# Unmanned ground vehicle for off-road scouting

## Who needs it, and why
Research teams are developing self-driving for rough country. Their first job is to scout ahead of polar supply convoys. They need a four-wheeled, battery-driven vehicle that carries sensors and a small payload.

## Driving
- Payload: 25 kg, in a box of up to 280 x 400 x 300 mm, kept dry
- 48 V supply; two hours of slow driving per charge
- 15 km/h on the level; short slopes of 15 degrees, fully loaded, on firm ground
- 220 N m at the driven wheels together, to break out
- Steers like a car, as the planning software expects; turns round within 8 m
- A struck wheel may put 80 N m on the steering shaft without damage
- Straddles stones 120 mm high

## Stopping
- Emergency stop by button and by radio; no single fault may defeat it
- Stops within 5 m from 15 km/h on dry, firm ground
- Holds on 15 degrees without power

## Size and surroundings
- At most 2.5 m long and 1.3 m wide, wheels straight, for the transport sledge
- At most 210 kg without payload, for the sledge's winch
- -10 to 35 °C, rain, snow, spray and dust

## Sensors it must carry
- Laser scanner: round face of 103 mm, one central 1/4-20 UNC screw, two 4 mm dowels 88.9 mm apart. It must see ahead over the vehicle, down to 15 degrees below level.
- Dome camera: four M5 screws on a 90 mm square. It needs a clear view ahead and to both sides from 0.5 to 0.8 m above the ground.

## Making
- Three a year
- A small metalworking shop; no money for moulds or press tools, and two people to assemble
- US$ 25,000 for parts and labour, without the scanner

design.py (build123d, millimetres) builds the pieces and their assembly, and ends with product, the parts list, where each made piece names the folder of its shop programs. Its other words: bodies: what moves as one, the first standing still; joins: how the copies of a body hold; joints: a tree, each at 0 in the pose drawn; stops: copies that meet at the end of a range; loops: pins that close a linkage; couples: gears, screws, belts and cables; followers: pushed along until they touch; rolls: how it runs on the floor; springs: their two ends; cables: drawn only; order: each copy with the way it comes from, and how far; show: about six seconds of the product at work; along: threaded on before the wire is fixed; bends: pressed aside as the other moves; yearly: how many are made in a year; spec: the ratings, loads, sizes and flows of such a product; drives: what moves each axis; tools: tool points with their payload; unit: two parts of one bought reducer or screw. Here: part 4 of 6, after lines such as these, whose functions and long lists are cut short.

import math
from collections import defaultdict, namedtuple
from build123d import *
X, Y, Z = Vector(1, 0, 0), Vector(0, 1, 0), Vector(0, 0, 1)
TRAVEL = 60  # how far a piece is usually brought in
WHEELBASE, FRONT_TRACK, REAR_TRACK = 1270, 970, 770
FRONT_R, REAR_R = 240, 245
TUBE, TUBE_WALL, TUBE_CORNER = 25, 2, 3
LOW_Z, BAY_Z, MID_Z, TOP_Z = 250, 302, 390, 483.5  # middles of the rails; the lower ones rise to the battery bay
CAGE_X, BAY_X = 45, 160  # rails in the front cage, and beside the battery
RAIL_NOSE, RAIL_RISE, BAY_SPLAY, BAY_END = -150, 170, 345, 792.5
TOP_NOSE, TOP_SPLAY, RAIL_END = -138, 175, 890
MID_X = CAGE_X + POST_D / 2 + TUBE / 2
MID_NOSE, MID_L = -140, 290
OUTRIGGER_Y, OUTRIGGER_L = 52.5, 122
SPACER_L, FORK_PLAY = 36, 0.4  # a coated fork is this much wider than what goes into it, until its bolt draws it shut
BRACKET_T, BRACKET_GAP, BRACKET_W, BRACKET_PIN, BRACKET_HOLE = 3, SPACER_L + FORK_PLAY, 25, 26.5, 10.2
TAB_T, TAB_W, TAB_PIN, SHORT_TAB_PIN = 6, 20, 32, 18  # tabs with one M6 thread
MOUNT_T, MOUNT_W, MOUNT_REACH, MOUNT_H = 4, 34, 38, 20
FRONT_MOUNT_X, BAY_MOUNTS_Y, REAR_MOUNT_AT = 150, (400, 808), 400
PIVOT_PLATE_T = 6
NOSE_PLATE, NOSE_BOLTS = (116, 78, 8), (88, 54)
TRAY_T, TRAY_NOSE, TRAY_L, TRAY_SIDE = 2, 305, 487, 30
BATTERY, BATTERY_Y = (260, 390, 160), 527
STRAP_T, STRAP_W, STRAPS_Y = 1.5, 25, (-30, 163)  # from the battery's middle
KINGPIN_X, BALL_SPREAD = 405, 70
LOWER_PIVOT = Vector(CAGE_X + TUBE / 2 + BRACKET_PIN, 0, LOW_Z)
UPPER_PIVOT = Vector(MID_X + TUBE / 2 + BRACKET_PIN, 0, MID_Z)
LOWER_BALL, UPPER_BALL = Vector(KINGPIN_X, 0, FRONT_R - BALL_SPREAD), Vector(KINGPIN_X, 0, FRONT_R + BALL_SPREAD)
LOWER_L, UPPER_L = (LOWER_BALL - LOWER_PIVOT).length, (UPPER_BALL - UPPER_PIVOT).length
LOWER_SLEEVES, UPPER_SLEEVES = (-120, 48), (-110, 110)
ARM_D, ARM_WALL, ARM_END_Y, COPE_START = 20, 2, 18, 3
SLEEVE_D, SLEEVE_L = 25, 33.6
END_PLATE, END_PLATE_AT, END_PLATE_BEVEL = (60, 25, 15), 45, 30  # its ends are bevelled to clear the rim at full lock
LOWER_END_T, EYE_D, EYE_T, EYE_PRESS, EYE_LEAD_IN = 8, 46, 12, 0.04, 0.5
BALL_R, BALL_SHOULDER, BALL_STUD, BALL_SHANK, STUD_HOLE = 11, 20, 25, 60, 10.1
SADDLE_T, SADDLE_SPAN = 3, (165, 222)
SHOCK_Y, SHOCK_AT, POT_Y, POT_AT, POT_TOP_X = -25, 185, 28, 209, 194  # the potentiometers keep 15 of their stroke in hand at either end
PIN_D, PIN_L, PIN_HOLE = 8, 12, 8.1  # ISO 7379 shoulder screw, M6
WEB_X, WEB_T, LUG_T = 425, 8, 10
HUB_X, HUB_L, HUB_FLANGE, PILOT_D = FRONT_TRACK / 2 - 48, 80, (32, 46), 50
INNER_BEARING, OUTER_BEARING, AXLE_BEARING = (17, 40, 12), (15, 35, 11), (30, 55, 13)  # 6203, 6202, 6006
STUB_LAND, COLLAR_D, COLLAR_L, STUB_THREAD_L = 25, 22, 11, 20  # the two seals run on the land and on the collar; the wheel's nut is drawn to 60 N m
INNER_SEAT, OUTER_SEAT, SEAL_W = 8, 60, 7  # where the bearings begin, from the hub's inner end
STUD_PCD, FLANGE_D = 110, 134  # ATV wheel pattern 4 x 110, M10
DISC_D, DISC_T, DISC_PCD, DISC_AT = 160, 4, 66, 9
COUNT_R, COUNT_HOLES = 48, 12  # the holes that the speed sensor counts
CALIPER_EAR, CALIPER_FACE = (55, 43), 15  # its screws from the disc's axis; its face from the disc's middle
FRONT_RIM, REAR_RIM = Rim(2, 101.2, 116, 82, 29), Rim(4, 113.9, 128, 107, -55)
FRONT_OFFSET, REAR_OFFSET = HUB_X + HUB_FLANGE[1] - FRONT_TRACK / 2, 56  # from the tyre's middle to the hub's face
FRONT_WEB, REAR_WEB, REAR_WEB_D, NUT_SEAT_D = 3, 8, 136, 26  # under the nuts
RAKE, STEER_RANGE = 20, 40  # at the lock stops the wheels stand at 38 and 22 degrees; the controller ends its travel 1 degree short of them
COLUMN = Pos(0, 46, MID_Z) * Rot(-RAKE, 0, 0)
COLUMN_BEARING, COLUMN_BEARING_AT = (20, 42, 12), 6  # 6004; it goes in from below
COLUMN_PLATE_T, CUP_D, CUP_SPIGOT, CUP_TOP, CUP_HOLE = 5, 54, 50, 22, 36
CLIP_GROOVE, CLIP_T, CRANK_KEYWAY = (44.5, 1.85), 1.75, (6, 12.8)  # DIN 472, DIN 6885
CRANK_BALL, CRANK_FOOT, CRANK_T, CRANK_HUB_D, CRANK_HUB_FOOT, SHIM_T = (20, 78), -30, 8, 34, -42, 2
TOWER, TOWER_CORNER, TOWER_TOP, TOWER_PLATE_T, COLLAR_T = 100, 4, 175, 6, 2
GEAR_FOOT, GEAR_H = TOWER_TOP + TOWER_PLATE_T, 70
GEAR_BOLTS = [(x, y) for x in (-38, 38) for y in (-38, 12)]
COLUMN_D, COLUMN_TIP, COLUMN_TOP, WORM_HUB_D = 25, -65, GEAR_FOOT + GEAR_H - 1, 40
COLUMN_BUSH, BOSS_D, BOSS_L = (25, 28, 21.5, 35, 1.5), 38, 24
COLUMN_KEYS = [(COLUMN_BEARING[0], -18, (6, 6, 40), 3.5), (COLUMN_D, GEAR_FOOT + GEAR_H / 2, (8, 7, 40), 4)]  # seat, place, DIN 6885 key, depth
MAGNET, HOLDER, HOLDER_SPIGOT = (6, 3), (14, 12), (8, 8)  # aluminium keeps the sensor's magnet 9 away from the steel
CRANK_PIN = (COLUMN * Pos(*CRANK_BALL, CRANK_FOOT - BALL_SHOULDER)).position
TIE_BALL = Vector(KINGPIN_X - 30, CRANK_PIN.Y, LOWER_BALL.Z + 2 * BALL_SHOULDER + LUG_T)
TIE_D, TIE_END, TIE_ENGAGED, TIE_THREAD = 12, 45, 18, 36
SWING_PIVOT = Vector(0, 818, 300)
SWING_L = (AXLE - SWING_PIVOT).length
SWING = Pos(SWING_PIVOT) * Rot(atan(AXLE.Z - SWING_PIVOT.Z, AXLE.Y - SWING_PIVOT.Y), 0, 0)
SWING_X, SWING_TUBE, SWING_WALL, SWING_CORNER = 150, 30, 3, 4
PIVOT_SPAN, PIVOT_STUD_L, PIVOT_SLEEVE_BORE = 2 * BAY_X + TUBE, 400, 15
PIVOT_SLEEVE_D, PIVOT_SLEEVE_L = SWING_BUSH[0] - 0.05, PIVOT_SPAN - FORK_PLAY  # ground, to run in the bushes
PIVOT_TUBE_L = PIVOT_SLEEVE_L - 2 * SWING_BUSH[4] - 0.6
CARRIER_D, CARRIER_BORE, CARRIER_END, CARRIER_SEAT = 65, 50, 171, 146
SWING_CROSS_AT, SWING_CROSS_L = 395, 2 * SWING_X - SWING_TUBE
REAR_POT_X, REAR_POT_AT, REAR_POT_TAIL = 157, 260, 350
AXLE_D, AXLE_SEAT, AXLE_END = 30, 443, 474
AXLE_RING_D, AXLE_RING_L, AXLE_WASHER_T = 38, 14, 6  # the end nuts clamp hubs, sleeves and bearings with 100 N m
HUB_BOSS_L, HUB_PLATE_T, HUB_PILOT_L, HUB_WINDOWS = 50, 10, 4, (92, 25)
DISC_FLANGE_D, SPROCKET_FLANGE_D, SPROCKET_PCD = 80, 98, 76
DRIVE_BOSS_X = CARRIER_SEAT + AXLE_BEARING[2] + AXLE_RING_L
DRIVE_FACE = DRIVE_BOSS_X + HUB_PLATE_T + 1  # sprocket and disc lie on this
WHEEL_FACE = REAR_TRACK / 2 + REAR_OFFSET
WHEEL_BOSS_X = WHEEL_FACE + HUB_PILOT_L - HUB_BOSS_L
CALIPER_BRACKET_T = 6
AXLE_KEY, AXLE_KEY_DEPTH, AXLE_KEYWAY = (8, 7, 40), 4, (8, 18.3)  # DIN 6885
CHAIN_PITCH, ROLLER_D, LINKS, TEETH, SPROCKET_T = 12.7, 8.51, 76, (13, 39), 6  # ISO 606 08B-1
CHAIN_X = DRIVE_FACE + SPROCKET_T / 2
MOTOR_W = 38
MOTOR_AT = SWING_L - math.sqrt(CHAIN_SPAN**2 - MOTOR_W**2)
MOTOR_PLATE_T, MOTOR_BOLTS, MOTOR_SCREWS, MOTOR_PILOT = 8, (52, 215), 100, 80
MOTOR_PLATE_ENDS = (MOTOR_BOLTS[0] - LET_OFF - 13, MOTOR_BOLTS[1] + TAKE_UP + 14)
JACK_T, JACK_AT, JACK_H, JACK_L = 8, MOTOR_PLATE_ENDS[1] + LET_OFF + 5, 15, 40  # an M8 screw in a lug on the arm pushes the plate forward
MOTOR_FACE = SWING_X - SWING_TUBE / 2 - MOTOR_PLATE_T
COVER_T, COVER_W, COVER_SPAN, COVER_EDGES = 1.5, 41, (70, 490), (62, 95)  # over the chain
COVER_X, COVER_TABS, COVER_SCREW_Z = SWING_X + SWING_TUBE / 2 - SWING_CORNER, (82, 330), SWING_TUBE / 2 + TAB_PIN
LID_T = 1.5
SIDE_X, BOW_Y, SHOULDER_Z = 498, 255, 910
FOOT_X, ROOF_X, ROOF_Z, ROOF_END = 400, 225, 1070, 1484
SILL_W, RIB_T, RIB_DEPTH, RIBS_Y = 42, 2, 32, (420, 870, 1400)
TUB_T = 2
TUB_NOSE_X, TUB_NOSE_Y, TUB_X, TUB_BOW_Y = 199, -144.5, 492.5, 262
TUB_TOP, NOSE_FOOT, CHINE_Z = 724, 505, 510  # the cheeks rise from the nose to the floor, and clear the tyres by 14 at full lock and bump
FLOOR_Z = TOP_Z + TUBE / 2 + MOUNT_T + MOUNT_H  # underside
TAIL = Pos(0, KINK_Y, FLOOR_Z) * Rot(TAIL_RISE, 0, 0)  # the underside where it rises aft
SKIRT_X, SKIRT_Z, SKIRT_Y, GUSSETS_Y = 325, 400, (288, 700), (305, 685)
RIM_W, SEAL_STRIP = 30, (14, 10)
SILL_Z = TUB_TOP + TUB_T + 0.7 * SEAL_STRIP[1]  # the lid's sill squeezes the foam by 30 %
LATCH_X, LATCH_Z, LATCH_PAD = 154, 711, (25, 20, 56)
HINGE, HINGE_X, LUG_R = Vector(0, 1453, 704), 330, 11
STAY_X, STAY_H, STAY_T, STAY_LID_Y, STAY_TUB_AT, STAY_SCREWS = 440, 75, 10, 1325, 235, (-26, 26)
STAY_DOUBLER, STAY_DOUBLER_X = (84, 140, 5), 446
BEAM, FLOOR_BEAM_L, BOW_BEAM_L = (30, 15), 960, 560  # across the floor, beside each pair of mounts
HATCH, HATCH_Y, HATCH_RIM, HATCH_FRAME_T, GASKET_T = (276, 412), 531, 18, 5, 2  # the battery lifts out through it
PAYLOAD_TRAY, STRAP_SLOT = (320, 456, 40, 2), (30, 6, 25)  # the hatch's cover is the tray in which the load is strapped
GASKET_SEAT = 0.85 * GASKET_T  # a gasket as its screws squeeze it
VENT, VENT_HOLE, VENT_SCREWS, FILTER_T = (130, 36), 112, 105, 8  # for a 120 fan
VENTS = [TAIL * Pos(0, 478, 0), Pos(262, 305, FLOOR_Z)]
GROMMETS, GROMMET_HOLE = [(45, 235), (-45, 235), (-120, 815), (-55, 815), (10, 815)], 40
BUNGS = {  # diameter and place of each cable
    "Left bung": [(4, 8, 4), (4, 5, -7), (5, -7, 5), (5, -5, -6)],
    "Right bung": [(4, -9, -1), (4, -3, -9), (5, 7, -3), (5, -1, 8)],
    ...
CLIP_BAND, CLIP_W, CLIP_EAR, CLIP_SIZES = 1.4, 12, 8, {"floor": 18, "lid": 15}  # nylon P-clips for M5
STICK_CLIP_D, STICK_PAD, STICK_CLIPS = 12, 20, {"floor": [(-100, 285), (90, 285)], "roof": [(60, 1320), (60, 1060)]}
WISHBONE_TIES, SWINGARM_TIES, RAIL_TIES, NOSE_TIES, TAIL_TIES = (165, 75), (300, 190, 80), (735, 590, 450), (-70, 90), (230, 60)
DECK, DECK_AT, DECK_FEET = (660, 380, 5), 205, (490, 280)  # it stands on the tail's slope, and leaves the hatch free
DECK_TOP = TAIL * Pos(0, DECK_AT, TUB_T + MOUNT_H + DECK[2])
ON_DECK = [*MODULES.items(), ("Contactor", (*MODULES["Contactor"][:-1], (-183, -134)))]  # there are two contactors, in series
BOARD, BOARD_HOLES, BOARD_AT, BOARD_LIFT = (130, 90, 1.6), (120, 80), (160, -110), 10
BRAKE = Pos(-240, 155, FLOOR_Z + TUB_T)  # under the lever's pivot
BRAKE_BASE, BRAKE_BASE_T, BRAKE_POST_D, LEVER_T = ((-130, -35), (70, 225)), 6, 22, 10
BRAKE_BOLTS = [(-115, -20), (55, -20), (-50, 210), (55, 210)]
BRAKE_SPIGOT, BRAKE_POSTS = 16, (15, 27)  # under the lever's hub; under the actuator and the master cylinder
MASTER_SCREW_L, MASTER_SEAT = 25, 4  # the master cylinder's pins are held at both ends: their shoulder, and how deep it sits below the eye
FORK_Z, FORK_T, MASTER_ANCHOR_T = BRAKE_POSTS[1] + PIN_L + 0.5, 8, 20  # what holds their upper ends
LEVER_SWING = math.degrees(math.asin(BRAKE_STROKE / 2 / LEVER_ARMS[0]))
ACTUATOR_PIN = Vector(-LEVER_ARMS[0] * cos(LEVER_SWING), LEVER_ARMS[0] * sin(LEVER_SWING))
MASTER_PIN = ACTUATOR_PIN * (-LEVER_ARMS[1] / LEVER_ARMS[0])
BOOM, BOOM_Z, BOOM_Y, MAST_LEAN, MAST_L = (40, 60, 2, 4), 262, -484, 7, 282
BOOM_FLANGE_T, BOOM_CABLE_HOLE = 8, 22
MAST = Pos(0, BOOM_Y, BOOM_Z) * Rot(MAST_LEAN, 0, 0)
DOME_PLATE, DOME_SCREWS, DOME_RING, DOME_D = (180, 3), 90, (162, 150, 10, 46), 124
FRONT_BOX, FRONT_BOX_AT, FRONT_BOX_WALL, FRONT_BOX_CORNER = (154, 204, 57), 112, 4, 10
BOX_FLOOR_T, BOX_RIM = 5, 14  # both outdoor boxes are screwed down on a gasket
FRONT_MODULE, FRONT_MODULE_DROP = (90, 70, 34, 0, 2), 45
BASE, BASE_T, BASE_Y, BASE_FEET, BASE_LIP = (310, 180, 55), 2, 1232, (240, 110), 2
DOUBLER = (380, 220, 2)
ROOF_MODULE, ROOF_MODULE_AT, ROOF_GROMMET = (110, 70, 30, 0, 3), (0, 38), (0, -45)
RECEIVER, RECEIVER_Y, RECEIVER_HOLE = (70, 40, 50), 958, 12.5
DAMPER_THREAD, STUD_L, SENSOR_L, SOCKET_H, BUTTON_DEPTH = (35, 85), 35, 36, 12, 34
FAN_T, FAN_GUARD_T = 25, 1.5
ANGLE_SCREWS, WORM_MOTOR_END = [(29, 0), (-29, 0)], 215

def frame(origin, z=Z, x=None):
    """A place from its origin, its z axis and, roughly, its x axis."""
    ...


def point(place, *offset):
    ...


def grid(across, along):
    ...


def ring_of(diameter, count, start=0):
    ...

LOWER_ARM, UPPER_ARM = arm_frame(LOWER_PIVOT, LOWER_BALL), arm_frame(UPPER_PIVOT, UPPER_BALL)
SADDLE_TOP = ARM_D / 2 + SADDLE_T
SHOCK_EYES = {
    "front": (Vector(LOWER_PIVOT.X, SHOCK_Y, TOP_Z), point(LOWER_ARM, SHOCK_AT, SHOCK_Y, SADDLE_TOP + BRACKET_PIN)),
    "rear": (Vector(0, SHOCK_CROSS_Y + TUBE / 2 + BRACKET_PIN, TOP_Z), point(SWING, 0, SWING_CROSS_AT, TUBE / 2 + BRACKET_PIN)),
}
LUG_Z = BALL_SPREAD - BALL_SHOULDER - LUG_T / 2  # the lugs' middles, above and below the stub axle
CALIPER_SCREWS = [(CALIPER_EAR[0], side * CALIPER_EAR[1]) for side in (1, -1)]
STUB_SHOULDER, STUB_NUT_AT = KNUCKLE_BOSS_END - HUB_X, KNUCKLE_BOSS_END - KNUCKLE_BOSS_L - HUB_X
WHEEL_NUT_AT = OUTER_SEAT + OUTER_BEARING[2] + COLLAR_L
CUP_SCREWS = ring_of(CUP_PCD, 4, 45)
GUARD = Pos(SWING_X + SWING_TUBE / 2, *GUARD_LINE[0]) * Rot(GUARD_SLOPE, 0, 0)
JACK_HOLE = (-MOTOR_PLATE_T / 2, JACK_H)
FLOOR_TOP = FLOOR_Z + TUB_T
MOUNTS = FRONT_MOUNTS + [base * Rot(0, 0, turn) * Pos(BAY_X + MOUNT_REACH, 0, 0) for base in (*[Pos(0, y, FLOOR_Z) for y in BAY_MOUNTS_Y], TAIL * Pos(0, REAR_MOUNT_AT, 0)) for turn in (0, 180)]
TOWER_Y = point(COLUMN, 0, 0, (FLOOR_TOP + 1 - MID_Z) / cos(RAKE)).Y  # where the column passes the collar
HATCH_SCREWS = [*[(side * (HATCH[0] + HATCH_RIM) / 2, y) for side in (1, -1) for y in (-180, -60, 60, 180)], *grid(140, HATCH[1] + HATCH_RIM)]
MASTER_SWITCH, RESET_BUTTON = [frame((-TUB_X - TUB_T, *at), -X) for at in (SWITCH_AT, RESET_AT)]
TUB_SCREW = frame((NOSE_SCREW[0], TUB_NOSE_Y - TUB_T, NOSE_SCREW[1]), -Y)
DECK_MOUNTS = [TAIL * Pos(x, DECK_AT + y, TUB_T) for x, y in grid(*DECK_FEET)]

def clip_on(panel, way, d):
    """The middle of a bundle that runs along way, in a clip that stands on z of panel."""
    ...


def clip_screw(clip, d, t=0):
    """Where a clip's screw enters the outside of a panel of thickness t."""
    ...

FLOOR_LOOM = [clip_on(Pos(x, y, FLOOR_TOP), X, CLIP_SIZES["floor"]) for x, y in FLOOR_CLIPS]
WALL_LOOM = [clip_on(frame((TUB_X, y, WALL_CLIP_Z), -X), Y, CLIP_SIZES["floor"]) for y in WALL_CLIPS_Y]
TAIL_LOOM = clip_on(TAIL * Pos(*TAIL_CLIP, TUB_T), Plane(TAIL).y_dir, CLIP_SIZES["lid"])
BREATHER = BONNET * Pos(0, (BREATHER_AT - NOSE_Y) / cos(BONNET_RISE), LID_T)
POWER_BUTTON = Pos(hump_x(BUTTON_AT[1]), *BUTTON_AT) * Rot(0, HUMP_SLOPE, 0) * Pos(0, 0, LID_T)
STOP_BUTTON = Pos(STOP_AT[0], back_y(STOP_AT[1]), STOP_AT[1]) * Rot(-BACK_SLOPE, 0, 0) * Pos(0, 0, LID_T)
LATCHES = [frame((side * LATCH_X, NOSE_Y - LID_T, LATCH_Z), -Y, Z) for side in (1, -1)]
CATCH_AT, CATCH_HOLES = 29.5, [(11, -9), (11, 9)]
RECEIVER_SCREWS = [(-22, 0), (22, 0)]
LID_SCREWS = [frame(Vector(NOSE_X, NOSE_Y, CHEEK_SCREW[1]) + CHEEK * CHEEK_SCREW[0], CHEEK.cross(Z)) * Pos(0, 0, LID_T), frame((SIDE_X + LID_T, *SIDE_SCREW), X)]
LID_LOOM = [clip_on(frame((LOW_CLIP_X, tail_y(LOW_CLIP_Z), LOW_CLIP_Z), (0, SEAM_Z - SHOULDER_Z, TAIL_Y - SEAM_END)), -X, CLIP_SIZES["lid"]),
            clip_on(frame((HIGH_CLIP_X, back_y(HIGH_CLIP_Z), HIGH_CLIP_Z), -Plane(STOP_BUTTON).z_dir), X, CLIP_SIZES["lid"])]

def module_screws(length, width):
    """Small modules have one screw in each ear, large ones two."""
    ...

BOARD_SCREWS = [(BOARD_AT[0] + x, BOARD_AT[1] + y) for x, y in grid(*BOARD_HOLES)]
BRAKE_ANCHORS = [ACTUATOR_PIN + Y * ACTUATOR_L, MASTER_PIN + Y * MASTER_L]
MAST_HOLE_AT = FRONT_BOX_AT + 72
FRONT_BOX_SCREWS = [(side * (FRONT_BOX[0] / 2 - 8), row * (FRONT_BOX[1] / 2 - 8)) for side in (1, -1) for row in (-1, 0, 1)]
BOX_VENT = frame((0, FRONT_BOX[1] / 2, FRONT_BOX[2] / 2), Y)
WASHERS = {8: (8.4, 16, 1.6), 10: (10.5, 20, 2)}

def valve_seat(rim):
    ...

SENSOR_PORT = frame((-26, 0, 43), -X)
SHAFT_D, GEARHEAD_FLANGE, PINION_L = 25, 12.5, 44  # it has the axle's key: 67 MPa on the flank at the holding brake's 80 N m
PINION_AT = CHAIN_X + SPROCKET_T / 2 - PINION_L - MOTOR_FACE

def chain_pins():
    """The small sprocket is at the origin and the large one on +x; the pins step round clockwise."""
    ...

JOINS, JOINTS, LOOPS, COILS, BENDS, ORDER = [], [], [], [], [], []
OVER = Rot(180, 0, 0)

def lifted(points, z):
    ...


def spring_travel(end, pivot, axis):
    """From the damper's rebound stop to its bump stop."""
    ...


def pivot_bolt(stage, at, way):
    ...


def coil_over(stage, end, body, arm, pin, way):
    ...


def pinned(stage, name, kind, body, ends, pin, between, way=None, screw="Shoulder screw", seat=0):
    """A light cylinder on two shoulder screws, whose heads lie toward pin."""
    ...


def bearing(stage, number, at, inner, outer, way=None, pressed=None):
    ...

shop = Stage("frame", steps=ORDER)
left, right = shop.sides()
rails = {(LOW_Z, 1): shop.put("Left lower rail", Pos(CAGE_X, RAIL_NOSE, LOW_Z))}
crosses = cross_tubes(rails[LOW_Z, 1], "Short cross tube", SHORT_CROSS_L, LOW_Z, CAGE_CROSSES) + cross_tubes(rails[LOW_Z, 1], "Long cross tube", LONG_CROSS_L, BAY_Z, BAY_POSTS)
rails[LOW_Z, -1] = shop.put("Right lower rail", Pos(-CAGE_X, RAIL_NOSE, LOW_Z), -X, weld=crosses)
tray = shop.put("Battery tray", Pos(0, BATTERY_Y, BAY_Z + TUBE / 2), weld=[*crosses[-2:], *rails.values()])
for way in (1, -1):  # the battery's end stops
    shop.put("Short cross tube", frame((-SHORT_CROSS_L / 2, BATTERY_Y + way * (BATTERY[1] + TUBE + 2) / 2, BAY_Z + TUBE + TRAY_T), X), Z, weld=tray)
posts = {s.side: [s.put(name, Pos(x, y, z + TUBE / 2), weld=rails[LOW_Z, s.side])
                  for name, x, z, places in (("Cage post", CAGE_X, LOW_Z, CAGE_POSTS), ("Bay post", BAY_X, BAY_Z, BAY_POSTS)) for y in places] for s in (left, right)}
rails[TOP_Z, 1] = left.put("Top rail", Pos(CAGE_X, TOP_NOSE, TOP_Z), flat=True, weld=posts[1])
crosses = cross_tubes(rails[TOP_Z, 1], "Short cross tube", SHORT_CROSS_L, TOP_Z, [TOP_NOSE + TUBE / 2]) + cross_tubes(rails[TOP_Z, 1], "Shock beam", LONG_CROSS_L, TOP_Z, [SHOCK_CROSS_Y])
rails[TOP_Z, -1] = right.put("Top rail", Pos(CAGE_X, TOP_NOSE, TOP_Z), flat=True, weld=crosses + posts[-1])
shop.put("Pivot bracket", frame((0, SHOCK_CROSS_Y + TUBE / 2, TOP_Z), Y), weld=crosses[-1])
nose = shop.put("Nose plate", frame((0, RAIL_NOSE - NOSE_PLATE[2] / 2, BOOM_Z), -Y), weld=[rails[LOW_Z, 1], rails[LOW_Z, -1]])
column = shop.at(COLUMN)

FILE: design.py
POT_TOP = Vector(POT_TOP_X, POT_Y, TOP_Z)
mid_rails, tail_rails = [], []
for s in (left, right):
    low, top = rails[LOW_Z, s.side], rails[TOP_Z, s.side]
    mid_rails.append(s.put("Mid rail", frame((MID_X, MID_NOSE, MID_Z), Y), X, weld=posts[s.side][:2]))
    if s is left:
        column_plate = column.put("Column plate", way=-X, travel=150, weld=mid_rails)
        lock_stop = column.put("Lock stop", Pos(0, 0, CRANK_FOOT + CRANK_T / 2), -X, 150, weld=mid_rails)
    for rail, pivot, places in ((low, LOWER_PIVOT, LOWER_SLEEVES), (mid_rails[-1], UPPER_PIVOT, UPPER_SLEEVES), (top, SHOCK_EYES["front"][0], [SHOCK_Y])):
        for y in places:
            s.put("Pivot bracket", frame((pivot.X - BRACKET_PIN, y, pivot.Z), X, Y), weld=rail)
    outrigger = s.put("Outrigger", frame((CAGE_X + TUBE / 2, OUTRIGGER_Y, TOP_Z), X), weld=top)
    s.put("Screw tab", frame(POT_TOP + Y * ((PIN_L + TAB_T) / 2), -Y), weld=outrigger)
    tail_rails.append(s.put("Tail rail", frame((BAY_X, RAIL_END, TOP_Z), Plane(TAIL).y_dir, Z), weld=top))
    s.put("Pivot plate", frame(SWING_PIVOT + X * ((PIVOT_SPAN + PIVOT_PLATE_T) / 2), X, Y), flat=True, weld=[low, top])
    for mount, rail in zip(MOUNTS[::2], (outrigger, top, top, tail_rails[-1])):
        s.put("Mount tab", mount * Pos(0, 0, -MOUNT_H - MOUNT_T / 2), weld=rail)
REAR_POT_TOP = TAIL * Pos(REAR_POT_X, REAR_POT_TAIL, -MOUNT_H - MOUNT_T - TUBE - TAB_PIN)
right.put("Screw tab", REAR_POT_TOP * Rot(0, 90, 0), -Z, weld=tail_rails[1])
JOINS.extend([brace, mid_rails[1], "weld"] for brace in (column_plate, lock_stop))
tower = column.put("Tower", Rot(0, 0, 90), weld=[rails[TOP_Z, 1], rails[TOP_Z, -1]])
tower_plate = column.aside()
tower_top = tower_plate.put("Tower plate", Pos(0, 0, TOWER_TOP + TOWER_PLATE_T / 2), weld=tower)
BOSS_TOP = GEAR_FOOT - 2
boss = tower_plate.put("Bush boss", Pos(0, 0, BOSS_TOP - BOSS_L), -Z, weld=tower_top)
column.fit(tower_plate, "tower plate", Z)

# ---- Steering column and crank, in the finished and coated frame
foot = column.aside()
cup = foot.put("Bearing cup")
bearing(foot, 6004, Pos(0, 0, COLUMN_BEARING_AT), "steering", "frame", -Z, cup)
foot.put("Circlip", Pos(0, 0, COLUMN_BEARING_AT - CLIP_T), -Z, snap=cup)
column.fit(foot, "bearing cup", [Z * 40, X * 200])
column.screws("Button screw M6x12", [at * OVER for at in lifted(CUP_SCREWS, -COLUMN_PLATE_T / 2)])
column.put("Column bush", Pos(0, 0, BOSS_TOP), press=boss)
turning = column.at(body="steering")
turning.put("Steering column", travel=320)
turning.put("Shim", Pos(0, 0, COLUMN_BEARING_AT - SHIM_T), -Z, 75)


def key(stage, name, seat, z, depth, turn=Location(), way=None):
    stage.put(name, turn * frame((seat / 2 - depth, 0, z), X, Z), way, 20)


key(turning, "Key 6x6x40", COLUMN_KEYS[0][0], COLUMN_KEYS[0][1], COLUMN_KEYS[0][3], way=[X * 5, -Z * 30, X * 40])
crank = turning.aside()
crank.put("Crank", Pos(0, 0, CRANK_FOOT + CRANK_T / 2), weld=crank.put("Crank hub", Pos(0, 0, CRANK_HUB_FOOT)), way=-Z)
turning.fit(crank, "crank", [-Z * 70, X * 200])
turning.put("Flange nut M14", Pos(0, 0, CRANK_HUB_FOOT) * OVER, travel=30)
column.joint("hinge", "frame", "steering", (0, 0, 0), Z, [-STEER_RANGE, STEER_RANGE])

# ---- Swingarm, rear axle and drive
arm = shop.aside(SWING, "swingarm")
pivot_tube = arm.put("Pivot tube", frame((0, 0, 0), X))
tubes = [s.put(name, frame((SWING_X, 0, 0), Y), weld=pivot_tube) for s, name in zip(arm.sides(), ("Left swingarm tube", "Right swingarm tube"))]
for y in MOTOR_BOLTS:
    arm.put("Crush tube", frame((SWING_X - SWING_TUBE / 2, y, 0), X), weld=tubes[0])
cross = arm.put("Swingarm cross tube", frame((-SWING_CROSS_L / 2, SWING_CROSS_AT, 0), X), Z, weld=tubes)
carrier = arm.put("Bearing carrier", frame((0, SWING_L, 0), X), Y, weld=tubes)
arm.put("Towing eye", frame((0, SWING_L, 0), X, Y), Y, weld=carrier)
arm.put("Pivot bracket", Pos(0, SWING_CROSS_AT, TUBE / 2), weld=cross)
arm.put("Chain guard", GUARD, X, weld=tubes[0])
JACK = frame((SWING_X - SWING_TUBE / 2, JACK_AT + JACK_T / 2, SWING_TUBE / 2), -Y)
arm.put("Jack lug", JACK, Z, weld=tubes[0])
for y in COVER_TABS:
    arm.put("Screw tab", Pos(COVER_X - TAB_T / 2, y, COVER_SCREW_Z) * Rot(0, -90, 0), Z, weld=tubes[0])
arm_right = arm.at(side=-1)
REAR_POT_LOW = Pos(REAR_POT_X, REAR_POT_AT, SWING_TUBE / 2 + TAB_PIN)
arm_right.put("Screw tab", REAR_POT_LOW * Rot(0, -90, 0), Z, weld=tubes[1])
REAR_DISC = frame((DRIVE_FACE + DISC_T / 2, SWING_L, 0), X, Z)
arm_right.put("Caliper bracket", REAR_DISC * Pos(0, 0, -CALIPER_FACE - CALIPER_BRACKET_T / 2), weld=[carrier, tubes[1]])
for s in arm.sides():
    s.put("Swingarm bush", frame((PIVOT_TUBE_L / 2, 0, 0), X), press=pivot_tube)
arm.at(body="frame").put("Pivot sleeve", frame((-PIVOT_SLEEVE_L / 2, 0, 0), X), travel=360)

DRIVE = frame((MOTOR_FACE, MOTOR_AT, MOTOR_W), X, Y)
CHAIN = frame((CHAIN_X, MOTOR_AT, MOTOR_W), X, (0, SWING_L - MOTOR_AT, -MOTOR_W))
in_mesh = lambda centre: frame((0, centre.Y, centre.Z), X, min((point(CHAIN, *pin) - centre for pin in chain_pins()), key=lambda v: v.length))
AXLE_FRAME = in_mesh(Vector(CHAIN_X, SWING_L, 0))
PINION = Pos(MOTOR_FACE, 0, 0) * in_mesh(point(CHAIN))
axle = arm.at(body="rear axle")
on_axle = lambda x: AXLE_FRAME * Pos(0, 0, x)
axle.put("Carrier spacer", on_axle(0), travel=340)
for s in arm.sides():
    bearing(s, 6006, on_axle(CARRIER_SEAT), "rear axle", "swingarm", pressed=carrier if s.side > 0 else None)
    if s.side > 0:
        s.put("Axle circlip", on_axle(CARRIER_SEAT + AXLE_BEARING[2]), snap=carrier)
    s.put("Axle seal", on_axle(CARRIER_END) * OVER, X, press=carrier)
axle.put("Rear axle", on_axle(0), travel=700)


def keyed_hub(stage, name, boss_x):
    key(stage, "Key 8x7x40", AXLE_D, boss_x + HUB_BOSS_L / 2 - 2, AXLE_KEY_DEPTH, AXLE_FRAME)
    hub = stage.aside()
    return hub, hub.put(name, on_axle(boss_x))


def studs(stage, at, flange):
    stage.step([stage.copy("Wheel stud", at * Pos(stud), press=flange) for stud in ring_of(STUD_PCD, 4, 45)], -Plane(at).z_dir)


for s in axle.sides():
    s.put("Seal ring", on_axle(DRIVE_BOSS_X - AXLE_RING_L), travel=340)
    hub, _ = keyed_hub(s, "Sprocket hub" if s.side > 0 else "Disc hub", DRIVE_BOSS_X)
    if s.side > 0:
        hub.put("Axle sprocket", on_axle(CHAIN_X))
        hub.screws("Hexagon bolt M10x16", [on_axle(DRIVE_FACE + SPROCKET_T) * Pos(at) for at in ring_of(SPROCKET_PCD, 4, 45)])
    else:
        hub.put("Brake disc", on_axle(DRIVE_FACE + DISC_T / 2))
        hub.screws("Button screw M6x12", [on_axle(DRIVE_FACE + DISC_T) * Pos(at) for at in ring_of(DISC_PCD, 4, 45)])
    s.fit(hub, "drive hub", X, 340)
    s.put("Axle sleeve", on_axle(DRIVE_BOSS_X + HUB_BOSS_L), travel=300)
    hub, flange = keyed_hub(s, "Wheel hub", WHEEL_BOSS_X)
    studs(hub, on_axle(WHEEL_FACE - HUB_PLATE_T), flange)
    s.fit(hub, "wheel hub", X, 90)
    s.put("Axle washer", on_axle(WHEEL_BOSS_X + HUB_BOSS_L))
    s.put("Lock nut M16", on_axle(WHEEL_BOSS_X + HUB_BOSS_L + AXLE_WASHER_T))


def disc_brake(stage, at, t):
    """The caliper and the speed sensor on their plate of thickness t, from the disc's middle."""
    back = at * Pos(0, 0, -CALIPER_FACE - t) * OVER
    stage.put("Brake caliper", at, Plane(at).x_dir)
    stage.screws("Cap screw M8x16", [back * Pos(screw) for screw in CALIPER_SCREWS])
    stage.put("Speed sensor", at * Pos(-COUNT_R, 0, -DISC_T / 2 - 1 - SENSOR_L) * OVER)
    stage.put("Thin nut M8x1", back * Pos(-COUNT_R, 0))


disc_brake(arm_right, REAR_DISC, CALIPER_BRACKET_T)
drive = arm.aside()
output, rotor = drive.at(body="gearhead output"), drive.at(body="motor rotor")
gearhead = drive.copy("Gearhead", DRIVE)
drive.step([gearhead, output.copy("Gearhead output", PINION), rotor.copy("Gearhead input", DRIVE)], X)
motor = drive.copy("Motor", DRIVE)
drive.step([motor, rotor.copy("Motor rotor", DRIVE), drive.copy("Holding brake", DRIVE)], -X)
drive.put("Motor plate", DRIVE * Pos(0, 0, MOTOR_PLATE_T / 2))
for x, y in grid(MOTOR_SCREWS, MOTOR_SCREWS):
    drive.put("Cap screw M8x20", DRIVE * Pos(x, y, -GEARHEAD_FLANGE) * OVER, [-X * 30, Y * x + Z * y])
key(output, "Key 8x7x40", SHAFT_D, PINION_AT + PINION_L / 2, AXLE_KEY_DEPTH, PINION)
output.put("Drive sprocket", PINION * Pos(0, 0, PINION_AT))
output.put("Large washer M8", PINION * Pos(0, 0, PINION_AT + PINION_L))
output.put("Button screw M8x16", PINION * Pos(0, 0, PINION_AT + PINION_L + 2))
arm.fit(drive, "traction drive", Z)
arm.screws("Hexagon bolt M10x55", [frame((SWING_X + SWING_TUBE / 2, y, 0), X) for y in MOTOR_BOLTS])
arm.screws("Washer M10", [frame((MOTOR_FACE, y, 0), -X) for y in MOTOR_BOLTS])
arm.screws("Lock nut M10", [frame((MOTOR_FACE - WASHERS[10][2], y, 0), -X) for y in MOTOR_BOLTS])
arm.steps.append({"put": [arm.copy("Chain", CHAIN)], "in_place": "wound"})  # closed by its connecting link
jack = arm.aside(frame(point(JACK, *JACK_HOLE, 0), Y))
jack.put("Hexagon bolt M8x40", Pos(0, 0, MOTOR_PLATE_ENDS[1] + JACK_L - JACK_AT - JACK_T / 2))
jack.put("Thin nut M8", Pos(0, 0, JACK_T / 2), -Z)
arm.fit(jack, "jack screw", Y)
arm.put("Chain cover", Pos(COVER_X, 0, 0), travel=110)
arm.screws("Button screw M6x10", [frame((COVER_X + COVER_T, y, COVER_SCREW_Z), X) for y in COVER_TABS])
shop.fit(arm, "swingarm", Y, 150)
shop.put("Pivot stud", frame(SWING_PIVOT + X * (PIVOT_STUD_L / 2), X), travel=PIVOT_STUD_L)
for s in (left, right):
    s.put("Lock nut M14", frame(SWING_PIVOT + X * (PIVOT_SPAN / 2 + PIVOT_PLATE_T), X))
# The ground moves swingarm and wishbones against their springs, between the stops inside the dampers.
shop.joint("hinge", "frame", "swingarm", SWING_PIVOT, X, spring_travel("rear", SWING_PIVOT, X), holds_by="load")
arm.joint("hinge", "swingarm", "rear axle", AXLE_FRAME, X)
arm.joint("hinge", "swingarm", "gearhead output", DRIVE, X)
arm.joint("hinge", "swingarm", "motor rotor", DRIVE, X)
coil_over(shop, "rear", "rear damper", "swingarm", X, Vector(0, 1, 1))
pivot_bolt(shop.at(body="swingarm"), SHOCK_EYES["rear"][1], X)
REAR_POT = [point(at) - X * ((TAB_T + PIN_L) / 2) for at in (REAR_POT_TOP, SWING * REAR_POT_LOW)]
pinned(right, "Travel sensor", "pot", "rear sensor", REAR_POT, -X, ("frame", "swingarm"))


# ---- Front corners
def ball_joint(stage, name, housing, knuckle, stud_way, **joins):
    """A housing with its stud, which belongs to another body."""
    return [stage.copy(name, housing, **joins), stage.at(body=knuckle).copy(name + " stud", frame(housing.position, stud_way))]


def wishbone(stage, body, base, length, sleeves, tubes):
    """The welded arm with its bushes; a lower one ends in an eye."""
    arm = stage.aside(base, body)
    end = length - END_PLATE_AT - END_PLATE[2]
    if "lower" in body:
        end_plate = arm.put("Lower end plate", frame((end + LOWER_END_T / 2, 0, 0), X, Y))
        tip = arm.put("Ball eye", Pos(length, 0, 0), X, weld=end_plate)
    else:
        tip = end_plate = arm.put("End plate", frame((end + END_PLATE[2] / 2, 0, 0), X, Y))
    legs = []
    for y, name in zip(sleeves, tubes):
        outward = Y * math.copysign(1, y)
        legs.append(arm.put(name, frame((0, y, 0), X * end + outward * (ARM_END_Y - abs(y)), -outward), -X, weld=end_plate))
        eye = arm.put("Wishbone sleeve", frame((0, y - SLEEVE_L / 2, 0), Y), -X, weld=legs[-1])
        for way in (Y, -Y):
            arm.put("Wishbone bush", frame(Y * y + way * (SLEEVE_L / 2), way), press=eye)
        arm.at(body="frame").put("Pivot spacer", frame((0, y - SPACER_L / 2, 0), Y))
    return arm, legs, tip


def hang(stage, arm, pivot, sleeves, way):
    stage.fit(arm, "wishbone", way)
    for y in sleeves:
        pivot_bolt(stage, pivot + Y * y, Y * math.copysign(1, y))


def stud_nut(stage, ball, way):
    stage.put("Lock nut M10", frame(ball + way * (BALL_SHOULDER + LUG_T), way), travel=16)


def wheel(stage, kind, rim, at, nut_z):
    """at: the tyre's middle."""
    stage.step([stage.copy(kind + " rim", at), stage.copy(kind + " tyre", at, flat=True), stage.copy(kind + " valve", at * valve_seat(rim))], X, 260)
    stage.screws("Lock nut M10", [at * nut for nut in lifted(ring_of(STUD_PCD, 4, 45), nut_z)])


HUB = frame((HUB_X, 0, FRONT_R), X, -Y)
FRONT_DISC = HUB * Pos(0, 0, DISC_AT + DISC_T / 2)
POT_LOW = LOWER_ARM * Pos(POT_AT, POT_Y, SADDLE_TOP + SHORT_TAB_PIN)
ARM_TRAVEL, rear_legs = spring_travel("front", LOWER_PIVOT, Y), {}

for s, hand in ((left, "left "), (right, "right ")):
    lower, upper, knuckle, front_wheel, tie = [hand + body for body in ("lower arm", "upper arm", "knuckle", "front wheel", "tie rod")]
    corner = s.aside(body=knuckle)
    web = corner.put("Knuckle web", FRONT_DISC * Pos(0, 0, -CALIPER_FACE - WEB_T / 2))
    stub_boss = corner.put("Knuckle boss", HUB * Pos(0, 0, STUB_NUT_AT), weld=web)
    corner.put("Upper lug", Pos(KINGPIN_X, 0, FRONT_R + LUG_Z), -X, weld=web)
    corner.put("Steering arm", Pos(KINGPIN_X, 0, FRONT_R - LUG_Z), -X, flat=True, weld=web)
    corner.put("Stub axle", HUB, press=stub_boss)
    corner.put("Flange nut M14", HUB * Pos(0, 0, STUB_NUT_AT) * OVER)
    hub = corner.aside(HUB, front_wheel)
    shell = hub.put("Front hub")
    studs(hub, Pos(0, 0, HUB_FLANGE[0]), shell)
    bearing(hub, 6203, Pos(0, 0, INNER_SEAT), knuckle, front_wheel, -Z, shell)
    hub.put("Hub seal", way=-Z, press=shell)
    hub.at(body=knuckle).put("Bearing spacer", Pos(0, 0, INNER_SEAT + INNER_BEARING[2]))
    bearing(hub, 6202, Pos(0, 0, OUTER_SEAT), knuckle, front_wheel, Z, shell)
    hub.put("Outer hub seal", Pos(0, 0, HUB_L) * OVER, Z, press=shell)
    hub.put("Brake disc", Pos(0, 0, DISC_AT + DISC_T / 2), -Z)
    hub.screws("Button screw M6x12", [Pos(x, y, DISC_AT) * OVER for x, y in ring_of(DISC_PCD, 4, 45)])
    corner.fit(hub, "front hub", X, 110)
    corner.put("Seal collar", HUB * Pos(0, 0, WHEEL_NUT_AT - COLLAR_L))
    corner.put("Lock nut M14", HUB * Pos(0, 0, WHEEL_NUT_AT))
    disc_brake(corner, FRONT_DISC, WEB_T)
    arms = {}
    for body, base, length, sleeves, names, way in ((lower, LOWER_ARM, LOWER_L, LOWER_SLEEVES, ("Lower front tube", "Lower rear tube"), Z),
                                                    (upper, UPPER_ARM, UPPER_L, UPPER_SLEEVES, ("Upper tube", "Upper tube"), -Z)):
        arm, legs, tip = arms[body] = wishbone(s, body, base, length, sleeves, names)
        housing, stud_way = frame((length, 0, 0), way), Plane(base.inverse() * frame((0, 0, 0), way)).z_dir
        if body == lower:
            saddle = arm.put("Saddle", Pos(0, 0, SADDLE_TOP - SADDLE_T / 2), flat=True, weld=legs)
            arm.put("Pivot bracket", frame((SHOCK_AT, SHOCK_Y, SADDLE_TOP), Z, Y), weld=saddle)
            arm.put("Short tab", frame((POT_AT, POT_Y + (PIN_L + TAB_T) / 2, SADDLE_TOP + SHORT_TAB_PIN), Y, Z), Z, weld=saddle)
            seated = ball_joint(arm, "Lower ball joint", housing, knuckle, stud_way, press=tip)
            arm.step(seated, [-Z * 20, -stud_way * 45])
            arm.put("Joint circlip", housing * Pos(0, 0, EYE_T / 2), [Z * 8, stud_way * 45], snap=seated[0])
        else:
            ball = arm.aside()
            ball.step(ball_joint(ball, "Ball joint", housing, knuckle, stud_way), Z)
            ball.put("Thin nut M14x1.5", frame((length - END_PLATE_AT, 0, 0), X), -X)
            arm.fit(ball, "ball joint", X)
    rear_legs[hand] = arms[upper][1][1]

    # The corner is hung one link at a time: upper wishbone, shock, tie rod, and from below the knuckle and the lower wishbone.
    hang(s, arms[upper][0], UPPER_PIVOT, UPPER_SLEEVES, X)
    coil_over(s, "front", hand + "damper", lower, -Y, SHOCK_EYES["front"][1] - SHOCK_EYES["front"][0])
    linkage, span, rake = s.at(body=tie), (TIE_BALL - CRANK_PIN).normalized(), Plane(COLUMN).z_dir
    inner, bar, outer = linkage.aside(), linkage.aside(), linkage.aside()
    inner.step(ball_joint(inner, "Rod end", frame(CRANK_PIN, rake - span * rake.dot(span), -span), "steering", rake), Z)
    linkage.fit(inner, "rod end", [-rake * 28, X * 120])
    s.at(body="steering").put("Lock nut M10", frame(CRANK_PIN + rake * (BALL_SHOULDER + CRANK_T), rake), [rake * 20, Vector(120, -60, 0)])
    bar.put("Tie rod", frame(CRANK_PIN + span * (TIE_END - TIE_ENGAGED), span))
    bar.put("Thin nut M12", frame(CRANK_PIN + span * TIE_END, span), -span)
    bar.put("Left-hand nut M12", frame(TIE_BALL - span * TIE_END, -span), span)
    linkage.fit(bar, "tie rod", span)
    outer.step(ball_joint(outer, "Left-hand rod end", frame(TIE_BALL, span * span.Z - Z, span), knuckle, -Z), Z)
    linkage.fit(outer, "rod end", span)
    s.fit(corner, "knuckle", [-Z * 30, X * 150])
    stud_nut(s.at(body=knuckle), UPPER_BALL, -Z)
    stud_nut(s.at(body=knuckle), TIE_BALL, -Z)
    hang(s, arms[lower][0], LOWER_PIVOT, LOWER_SLEEVES, -Z)
    stud_nut(s.at(body=knuckle), LOWER_BALL, Z)
    pivot_bolt(s.at(body=lower), SHOCK_EYES["front"][1], -Y)
    s.joint("hinge", "frame", lower, LOWER_PIVOT, -Y, ARM_TRAVEL, holds_by="load")
    s.joint("hinge", "frame", upper, UPPER_PIVOT, -Y)
    s.joint("ball", lower, knuckle, LOWER_BALL, Z)
    s.loop(upper, knuckle, UPPER_BALL)
    s.joint("hinge", knuckle, front_wheel, HUB, X)
    s.joint("ball", "steering", tie, CRANK_PIN, TIE_BALL - CRANK_PIN)
    s.loop(tie, knuckle, TIE_BALL)

    pinned(s, "Travel sensor", "pot", hand + "sensor", (POT_TOP, point(POT_LOW)), -Y, ("frame", lower), [-Y * 8, (POT_TOP - point(POT_LOW)) * 1.2])
    wheel(s.at(body=front_wheel), "Front", FRONT_RIM, HUB * Pos(0, 0, FRONT_TRACK / 2 - HUB_X), FRONT_OFFSET + FRONT_WEB)
    wheel(s.at(SWING, "rear axle"), "Rear", REAR_RIM, on_axle(REAR_TRACK / 2), REAR_OFFSET + REAR_WEB)


# ---- Cable ties on frame, wishbones and swingarm
def tied(stage, name, stops, tube):
    for at in stops:
        stage.steps.append({"put": [stage.copy(name, at, flat=True, tie=tube)], "in_place": "tied"})


REAR_LEG = Vector(UPPER_L - END_PLATE_AT - END_PLATE[2], ARM_END_Y - UPPER_SLEEVES[1]).normalized()
WISHBONE_RUN = [UPPER_ARM * frame(Y * UPPER_SLEEVES[1] + REAR_LEG * at, -REAR_LEG, Z) for at in WISHBONE_TIES]
SWINGARM_RUN = [SWING * frame((-SWING_X, y, 0), -Y, Z) for y in SWINGARM_TIES]
RAIL_RUN = [frame((-BAY_X, y, TOP_Z), -Y, -Z) for y in RAIL_TIES]
TAIL_RUN = [frame(Vector(-BAY_X, RAIL_END, TOP_Z) + Plane(TAIL).y_dir * at, -Plane(TAIL).y_dir, -Z) for at in TAIL_TIES]
NOSE_RUN = [frame((CAGE_X, y, LOW_Z), Y, -X) for y in NOSE_TIES]
for s, hand in ((left, "left "), (right, "right ")):
    tied(s.at(body=hand + "upper arm"), "Wishbone tie", WISHBONE_RUN, rear_legs[hand])
tied(shop.at(body="swingarm"), "Swingarm tie", SWINGARM_RUN, tubes[1])
for stops, rail in ((RAIL_RUN, rails[TOP_Z, -1]), (TAIL_RUN, tail_rails[1]), (NOSE_RUN, rails[LOW_Z, 1])):
    tied(shop, "Frame tie", stops, rail)


# ---- Front unit
def screwed_module(stage, name, sizes, at):
    stage.put(name, at)
    stage.screws("Button screw M4x8", [at * screw for screw in lifted(module_screws(*sizes[:2]), 3)])


def panel_mounted(stage, name, nut, at, t):
    stage.put(name, at)
    stage.put(nut, at * Pos(0, 0, -t) * OVER)


BOOM_ROOT = frame((0, RAIL_NOSE - NOSE_PLATE[2] - BOOM_FLANGE_T, BOOM_Z), -Y)
BOX_BACK, DOME = MAST * Pos(0, -BOOM[0] / 2, FRONT_BOX_AT) * Rot(90, 0, 0), MAST * Pos(0, 0, MAST_L + DOME_PLATE[1])
FRONT_MODULE_AT = BOX_BACK * Pos(0, -FRONT_MODULE_DROP, BOX_FLOOR_T) * Rot(0, 0, 180)
front = shop.aside()
boom = front.put("Boom", BOOM_ROOT * Rot(0, 0, 90))
front.put("Boom flange", BOOM_ROOT * Pos(0, 0, -BOOM_FLANGE_T / 2), Y, weld=boom)
mast = front.put("Mast", MAST * Rot(0, 0, 90), weld=boom)
front.put("Dome plate", DOME * Pos(0, 0, -DOME_PLATE[1] / 2), weld=mast)
back = front.put("Box back", BOX_BACK * Pos(0, 0, BOX_FLOOR_T / 2), weld=mast)
front.put("Front bung", BOX_BACK * Pos(0, MAST_HOLE_AT - FRONT_BOX_AT, BOX_FLOOR_T / 2), press=back)
front.step([front.copy("Dome camera", DOME), front.copy("Dome ring", DOME)], Z)
front.screws("Button screw M5x10", [DOME * Pos(x, y, -DOME_PLATE[1]) * OVER for x, y in grid(DOME_SCREWS, DOME_SCREWS)], 14)
screwed_module(front, "Front interface", FRONT_MODULE, FRONT_MODULE_AT)
front.put("Box gasket", BOX_BACK * Pos(0, 0, BOX_FLOOR_T))
shell = front.aside(BOX_BACK * Pos(0, 0, BOX_FLOOR_T + GASKET_SEAT))
shell.put("Front box")
panel_mounted(shell, "Box vent", "Thin nut M12x1.5", BOX_VENT, FRONT_BOX_WALL)
front.fit(shell, "front box", Plane(BOX_BACK).z_dir)
front.screws("Tapping screw 4.2x16", [BOX_BACK * Pos(at) * OVER for at in FRONT_BOX_SCREWS])
shop.fit(front, "front unit", -Y)
shop.put("Cable bush", frame((0, RAIL_NOSE, BOOM_Z), Y), travel=25, press=nose)
shop.screws("Cap screw M8x16", [BOOM_ROOT * Pos(at) for at in grid(*NOSE_BOLTS)])

# ---- Tub
tub = shop.aside()
floor = tub.put("Tub floor")
bow = tub.put("Tub bow", way=-Y, weld=floor)
walls = [tub.put(name, way=way, weld=[floor, bow]) for name, way in (("Left tub side", X), ("Right tub side", -X))]
across = lambda base, y, z: base * frame((0, y, z), X, Y)
tub.put("Bow beam", across(Location(), OUTRIGGER_Y - MOUNT_REACH - 27, FLOOR_TOP + BEAM[1] / 2), Z, weld=floor)
tub.put("Floor beam", across(Location(), BAY_MOUNTS_Y[1] - 37, FLOOR_Z - BEAM[1] / 2), [-Z * 1, Y * 140, -Z * 60], weld=floor)
tub.put("Floor beam", across(TAIL, REAR_MOUNT_AT - 27, TUB_T + BEAM[1] / 2), Z, weld=floor)
flanges = []
for s, wall in zip(tub.sides(), walls):
    for y in GUSSETS_Y:
        s.put("Skirt gusset", frame((TUB_X, y, FLOOR_Z), -Y), -X, 260, flat=True, weld=[floor, wall])
    flanges.append(s.put("Tub flange", Pos(0, 0, TUB_TOP + TUB_T / 2), flat=True, weld=[bow, wall, *flanges]))
    s.put("Stay doubler", TAIL * Pos(STAY_DOUBLER_X, STAY_TUB_AT, TUB_T + STAY_DOUBLER[2] / 2), -X, weld=floor)
    s.put("Latch pad", Pos(LATCH_X, TUB_NOSE_Y - TUB_T - LATCH_PAD[1] / 2, LATCH_Z), -Y, weld=bow)
    s.put("Tub hinge lug", frame(HINGE + X * HINGE_X, X, Y), -Z, flat=True, weld=floor)
tub.put("Hatch frame", Pos(0, HATCH_Y, FLOOR_Z - HATCH_FRAME_T), -Z, weld=floor)
for s, flange in zip(tub.sides(), flanges):
    s.put("Lid seal", Pos(0, 0, TUB_TOP + TUB_T + SEAL_STRIP[1] / 2), flat=True, glue=flange)
for name, at in zip(BUNGS, lifted(GROMMETS, FLOOR_TOP)):
    tub.put(name, at * Pos(0, 0, -TUB_T / 2), press=tub.put("Floor grommet", at, press=floor))
for vent, fan_t in zip(VENTS, (FAN_T + FAN_GUARD_T, 0)):
    hood = tub.aside(vent)
    hood.put("Vent filter", frame((0, VENT[0] / 2 - 4, (3 - VENT[1]) / 2), Y), press=hood.put("Vent hood"))
    tub.at(vent).fit(hood, "vent hood", -Z)
    if fan_t:
        tub.put("Fan", vent * Pos(0, 0, TUB_T))
        tub.put("Fan guard", vent * Pos(0, 0, TUB_T + FAN_T))
    tub.screws("Tapping screw 4.2x38" if fan_t else "Tapping screw 4.2x13", [vent * screw for screw in lifted(grid(VENT_SCREWS, VENT_SCREWS), TUB_T + fan_t)])
tub.put("Master switch", MASTER_SWITCH, X)
tub.put("Panel nut M22", MASTER_SWITCH)
tub.put("Master switch key", MASTER_SWITCH)
tub.steps[-1]["turn"] = {"at": tub.spot(MASTER_SWITCH), "axis": tub.way(X), "angle": 90}
panel_mounted(tub, "Reset button", "Panel nut M22", RESET_BUTTON, TUB_T)


def mounted(stage, name, nut, places, grip):
    stage.screws(name, places)
    stage.screws(nut, [at * Pos(0, 0, -grip) * OVER for at in places])


def clipped(stage, size, clips, t, travel=TRAVEL):
    d = CLIP_SIZES[size]
    for clip in clips:
        stage.put(f"P-clip {d}", clip, Plane(clip).x_dir, travel)
        stage.bolt("Button screw M5x12", [clip_screw(clip, d, t)], t + 2 * CLIP_BAND, travel)


mounted(tub, "Small rubber mount", "Lock nut M6", DECK_MOUNTS, TUB_T)
mounted(tub, "Hull screw", "Lock nut M4", [TUB_SCREW], TUB_T)
for s in tub.sides():
    s.put("Stay foot", TAIL * frame((STAY_X, STAY_TUB_AT, TUB_T + STAY_DOUBLER[2]), X, Y), Plane(TAIL).z_dir, 30, flat=True)
    s.screws("Button screw M6x16", [TAIL * Pos(STAY_X, STAY_TUB_AT + y) * OVER for y in STAY_SCREWS])
clipped(tub, "floor", FLOOR_LOOM + WALL_LOOM, TUB_T)
clipped(tub, "lid", [TAIL_LOOM], TUB_T)
CROSS_LOOM = [clip_on(Pos(x, y, FLOOR_TOP), X, STICK_CLIP_D) for x, y in STICK_CLIPS["floor"]]
for clip in CROSS_LOOM:
    tub.put("Adhesive clip", clip, Z, glue=floor)

brake = tub.aside(BRAKE * Pos(0, 0, BRAKE_BASE_T))
base = brake.put("Brake base", Pos(0, 0, -BRAKE_BASE_T / 2))
brake.put("Lever post", weld=base)
brake.put("Anchor post", Pos(BRAKE_ANCHORS[0]), weld=base)
brake.put("Master anchor", frame(BRAKE_ANCHORS[1], X, Y), Z, weld=base)
lever, HUB_FOOT = brake.aside(body="brake lever"), BRAKE_POSTS[0] + (SPACER_L - SLEEVE_L) / 2
lever_hub = lever.put("Wishbone sleeve", Pos(0, 0, HUB_FOOT))
lever.put("Brake lever", Pos(0, 0, BRAKE_POSTS[1] - LEVER_T / 2) * Rot(0, 0, -LEVER_SWING), weld=lever_hub)
lever.put("Lever cheek", Pos(0, 0, FORK_Z + FORK_T / 2) * Rot(0, 0, -LEVER_SWING), weld=lever_hub)
for at in (Pos(0, 0, HUB_FOOT + SLEEVE_L), Pos(0, 0, HUB_FOOT) * OVER):
    lever.put("Wishbone bush", at, press=lever_hub)
brake.fit(lever, "brake lever", Z)
brake.put("Large washer M8", Pos(0, 0, BRAKE_POSTS[0] + SPACER_L))
brake.put("Button screw M8x16", Pos(0, 0, BRAKE_POSTS[0] + SPACER_L + 2))
brake.joint("hinge", "frame", "brake lever", (0, 0, 0), Z)
BRAKE_ENDS = [[p + Z * (BRAKE_POSTS[1] + PIN_L / 2) for p in ends] for ends in zip(BRAKE_ANCHORS, (ACTUATOR_PIN, MASTER_PIN))]
actuator = pinned(brake, "Brake actuator", "actuator", "brake actuator", BRAKE_ENDS[0], Z, ("frame", "brake lever"))
pinned(brake, "Master cylinder", "master", "master cylinder", BRAKE_ENDS[1], Z, ("frame", "brake lever"), X, "Long shoulder screw", MASTER_SEAT)  # it slides into both forks from the side
MASTER = frame(BRAKE_ENDS[1][0], -Y, X)
brake.at(body="master cylinder").put("Pressure sensor", MASTER * SENSOR_PORT, travel=25)
tub.fit(brake, "brake unit", [Z * 40, Y * 150, Z * 200])
tub.bolt("Button screw M6x16", [BRAKE * at for at in lifted(BRAKE_BOLTS, BRAKE_BASE_T)], BRAKE_BASE_T + TUB_T)

for mount in MOUNTS:
    mounted(shop, "Rubber mount", "Lock nut M8", [mount * Pos(0, 0, -MOUNT_H)], MOUNT_T)
shop.fit(tub, "tub", Plane(COLUMN).z_dir, 500)
for mount in MOUNTS:
    shop.put("Washer M8", mount * Pos(0, 0, TUB_T))
    shop.put("Button screw M8x10", mount * Pos(0, 0, TUB_T + WASHERS[8][2]))
shop.put("Tower collar", Pos(0, TOWER_Y, FLOOR_TOP + 1), Plane(COLUMN).z_dir, 150, glue=floor)

# ---- Battery and hatch
bay = shop.at(Pos(0, BATTERY_Y, BAY_Z + TUBE / 2 + TRAY_T))
pack = bay.put("Battery", travel=420)
for y in STRAPS_Y:
    bay.steps.append({"put": [bay.copy("Battery strap", Pos(0, y, 0), tie=[pack, tray])], "in_place": "tied"})
hatch = shop.at(Pos(0, HATCH_Y, FLOOR_TOP))
hatch.put("Hatch gasket")
hatch.put("Hatch cover", Pos(0, 0, GASKET_SEAT))
hatch.screws("Button screw M4x12", lifted(HATCH_SCREWS, GASKET_SEAT + PAYLOAD_TRAY[3]))

# ---- Steering drive and deck
key(turning, "Key 8x7x40", COLUMN_KEYS[1][0], COLUMN_KEYS[1][1], COLUMN_KEYS[1][3])
gear = Pos(0, 0, GEAR_FOOT)
steering_drive = [column.copy("Steering gear motor", gear), turning.copy("Steering gear hub", gear)]
column.step(steering_drive, Z, 90)
column.screws("Cap screw M6x80", [gear * at for at in lifted(GEAR_BOLTS, GEAR_H)], 90)
holder = turning.put("Magnet holder", Pos(0, 0, COLUMN_TOP), glue="Steering column-1")
turning.put("Sensor magnet", Pos(0, 0, COLUMN_TOP + HOLDER[1] - MAGNET[1]), glue=holder)
column.put("Angle sensor", gear * Pos(0, 0, GEAR_H))
column.screws("Button screw M4x8", [gear * at for at in lifted(ANGLE_SCREWS, GEAR_H + 3)])

deck = shop.aside(DECK_TOP)
deck.put("Deck", Pos(0, 0, -DECK[2] / 2))
for name, sizes in ON_DECK:
    screwed_module(deck, name, sizes, Pos(sizes[-1]))
deck.screws("Board spacer", lifted(BOARD_SCREWS, 0))
deck.put("Vehicle board", Pos(*BOARD_AT, BOARD_LIFT))
deck.screws("Cap screw M3x6", lifted(BOARD_SCREWS, BOARD_LIFT + BOARD[2]))
shop.fit(deck, "deck", Plane(TAIL).z_dir, 220)
shop.screws("Button screw M6x10", [DECK_TOP * at for at in lifted(grid(*DECK_FEET), 0)])

# ---- Lid and roof stack
lid = shop.aside(body="lid")
top = lid.put("Lid top")
walls = [lid.put(name, way=way, weld=top) for name, way in (("Left lid side", X), ("Right lid side", -X))]
ribs = [lid.put(name, frame((0, y, 0), -Y), -Z, 400, weld=[top, *walls]) for name, y in zip(("Bonnet rib", "Roof rib", "Roof rib"), RIBS_Y)]
roof_doubler = lid.put("Roof doubler", Pos(0, BASE_Y, ROOF_Z - DOUBLER[2] / 2), -Z, weld=top)
doublers = [s.put("Stay doubler", Pos(STAY_DOUBLER_X, STAY_LID_Y, SHOULDER_Z - STAY_DOUBLER[2] / 2), -Z, 250, weld=wall) for s, wall in zip(lid.sides(), walls)]
bow = lid.put("Lid bow", way=-Y, weld=[top, *walls])
sills = []
for s, wall in zip(lid.sides(), walls):
    sills.append(s.put("Lid sill", Pos(0, 0, SILL_Z + LID_T / 2), -Z, flat=True, weld=[bow, wall, *ribs, *sills]))
tail = lid.put("Lid tail", way=Y, weld=[top, *walls, *sills])
STAY = (Vector(STAY_X, STAY_LID_Y, SHOULDER_Z - STAY_DOUBLER[2] - STAY_H), point(TAIL, STAY_X, STAY_TUB_AT, TUB_T + STAY_DOUBLER[2] + STAY_H))
for s, doubler in zip(lid.sides(), doublers):
    s.put("Lid hinge lug", frame(HINGE + X * (HINGE_X + LUG_T / 2 + PIN_L / 2), X, Y), Y, flat=True, weld=tail)
    s.put("Stay bracket", frame((STAY_X, STAY_LID_Y, SHOULDER_Z - STAY_DOUBLER[2]), X, -Y), -Z, 250, flat=True, weld=doubler)
for latch in LATCHES:
    lid.put("Catch plate", latch * Pos(CATCH_AT, 0, 0))
    lid.bolt("Button screw M4x10", [latch * Pos(CATCH_AT + x, y, 1.5) for x, y in CATCH_HOLES], 1.5 + LID_T)
for at in LID_SCREWS:
    mounted(lid, "Hull screw", "Lock nut M4", [at], LID_T)
panel_mounted(lid, "Breather", "Panel nut M20", BREATHER, LID_T)
panel_mounted(lid, "Power button", "Panel nut M22", POWER_BUTTON, LID_T)
panel_mounted(lid, "Stop button", "Panel nut M22", STOP_BUTTON, LID_T)
ROOF = Pos(0, BASE_Y, ROOF_Z + LID_T)
lid.put("Receiver gasket", Pos(0, RECEIVER_Y, ROOF_Z + LID_T + GASKET_T / 2))
lid.put("Roof receiver", Pos(0, RECEIVER_Y, ROOF_Z + LID_T + GASKET_SEAT))
lid.screws("Button screw M4x10", [Pos(x, RECEIVER_Y + y, ROOF_Z) * OVER for x, y in RECEIVER_SCREWS])
lid.put("Roof bung", ROOF * Pos(*ROOF_GROMMET, -LID_T / 2), press=lid.put("Roof grommet", ROOF * Pos(ROOF_GROMMET), press=top))
clipped(lid, "lid", LID_LOOM, LID_T, 180)
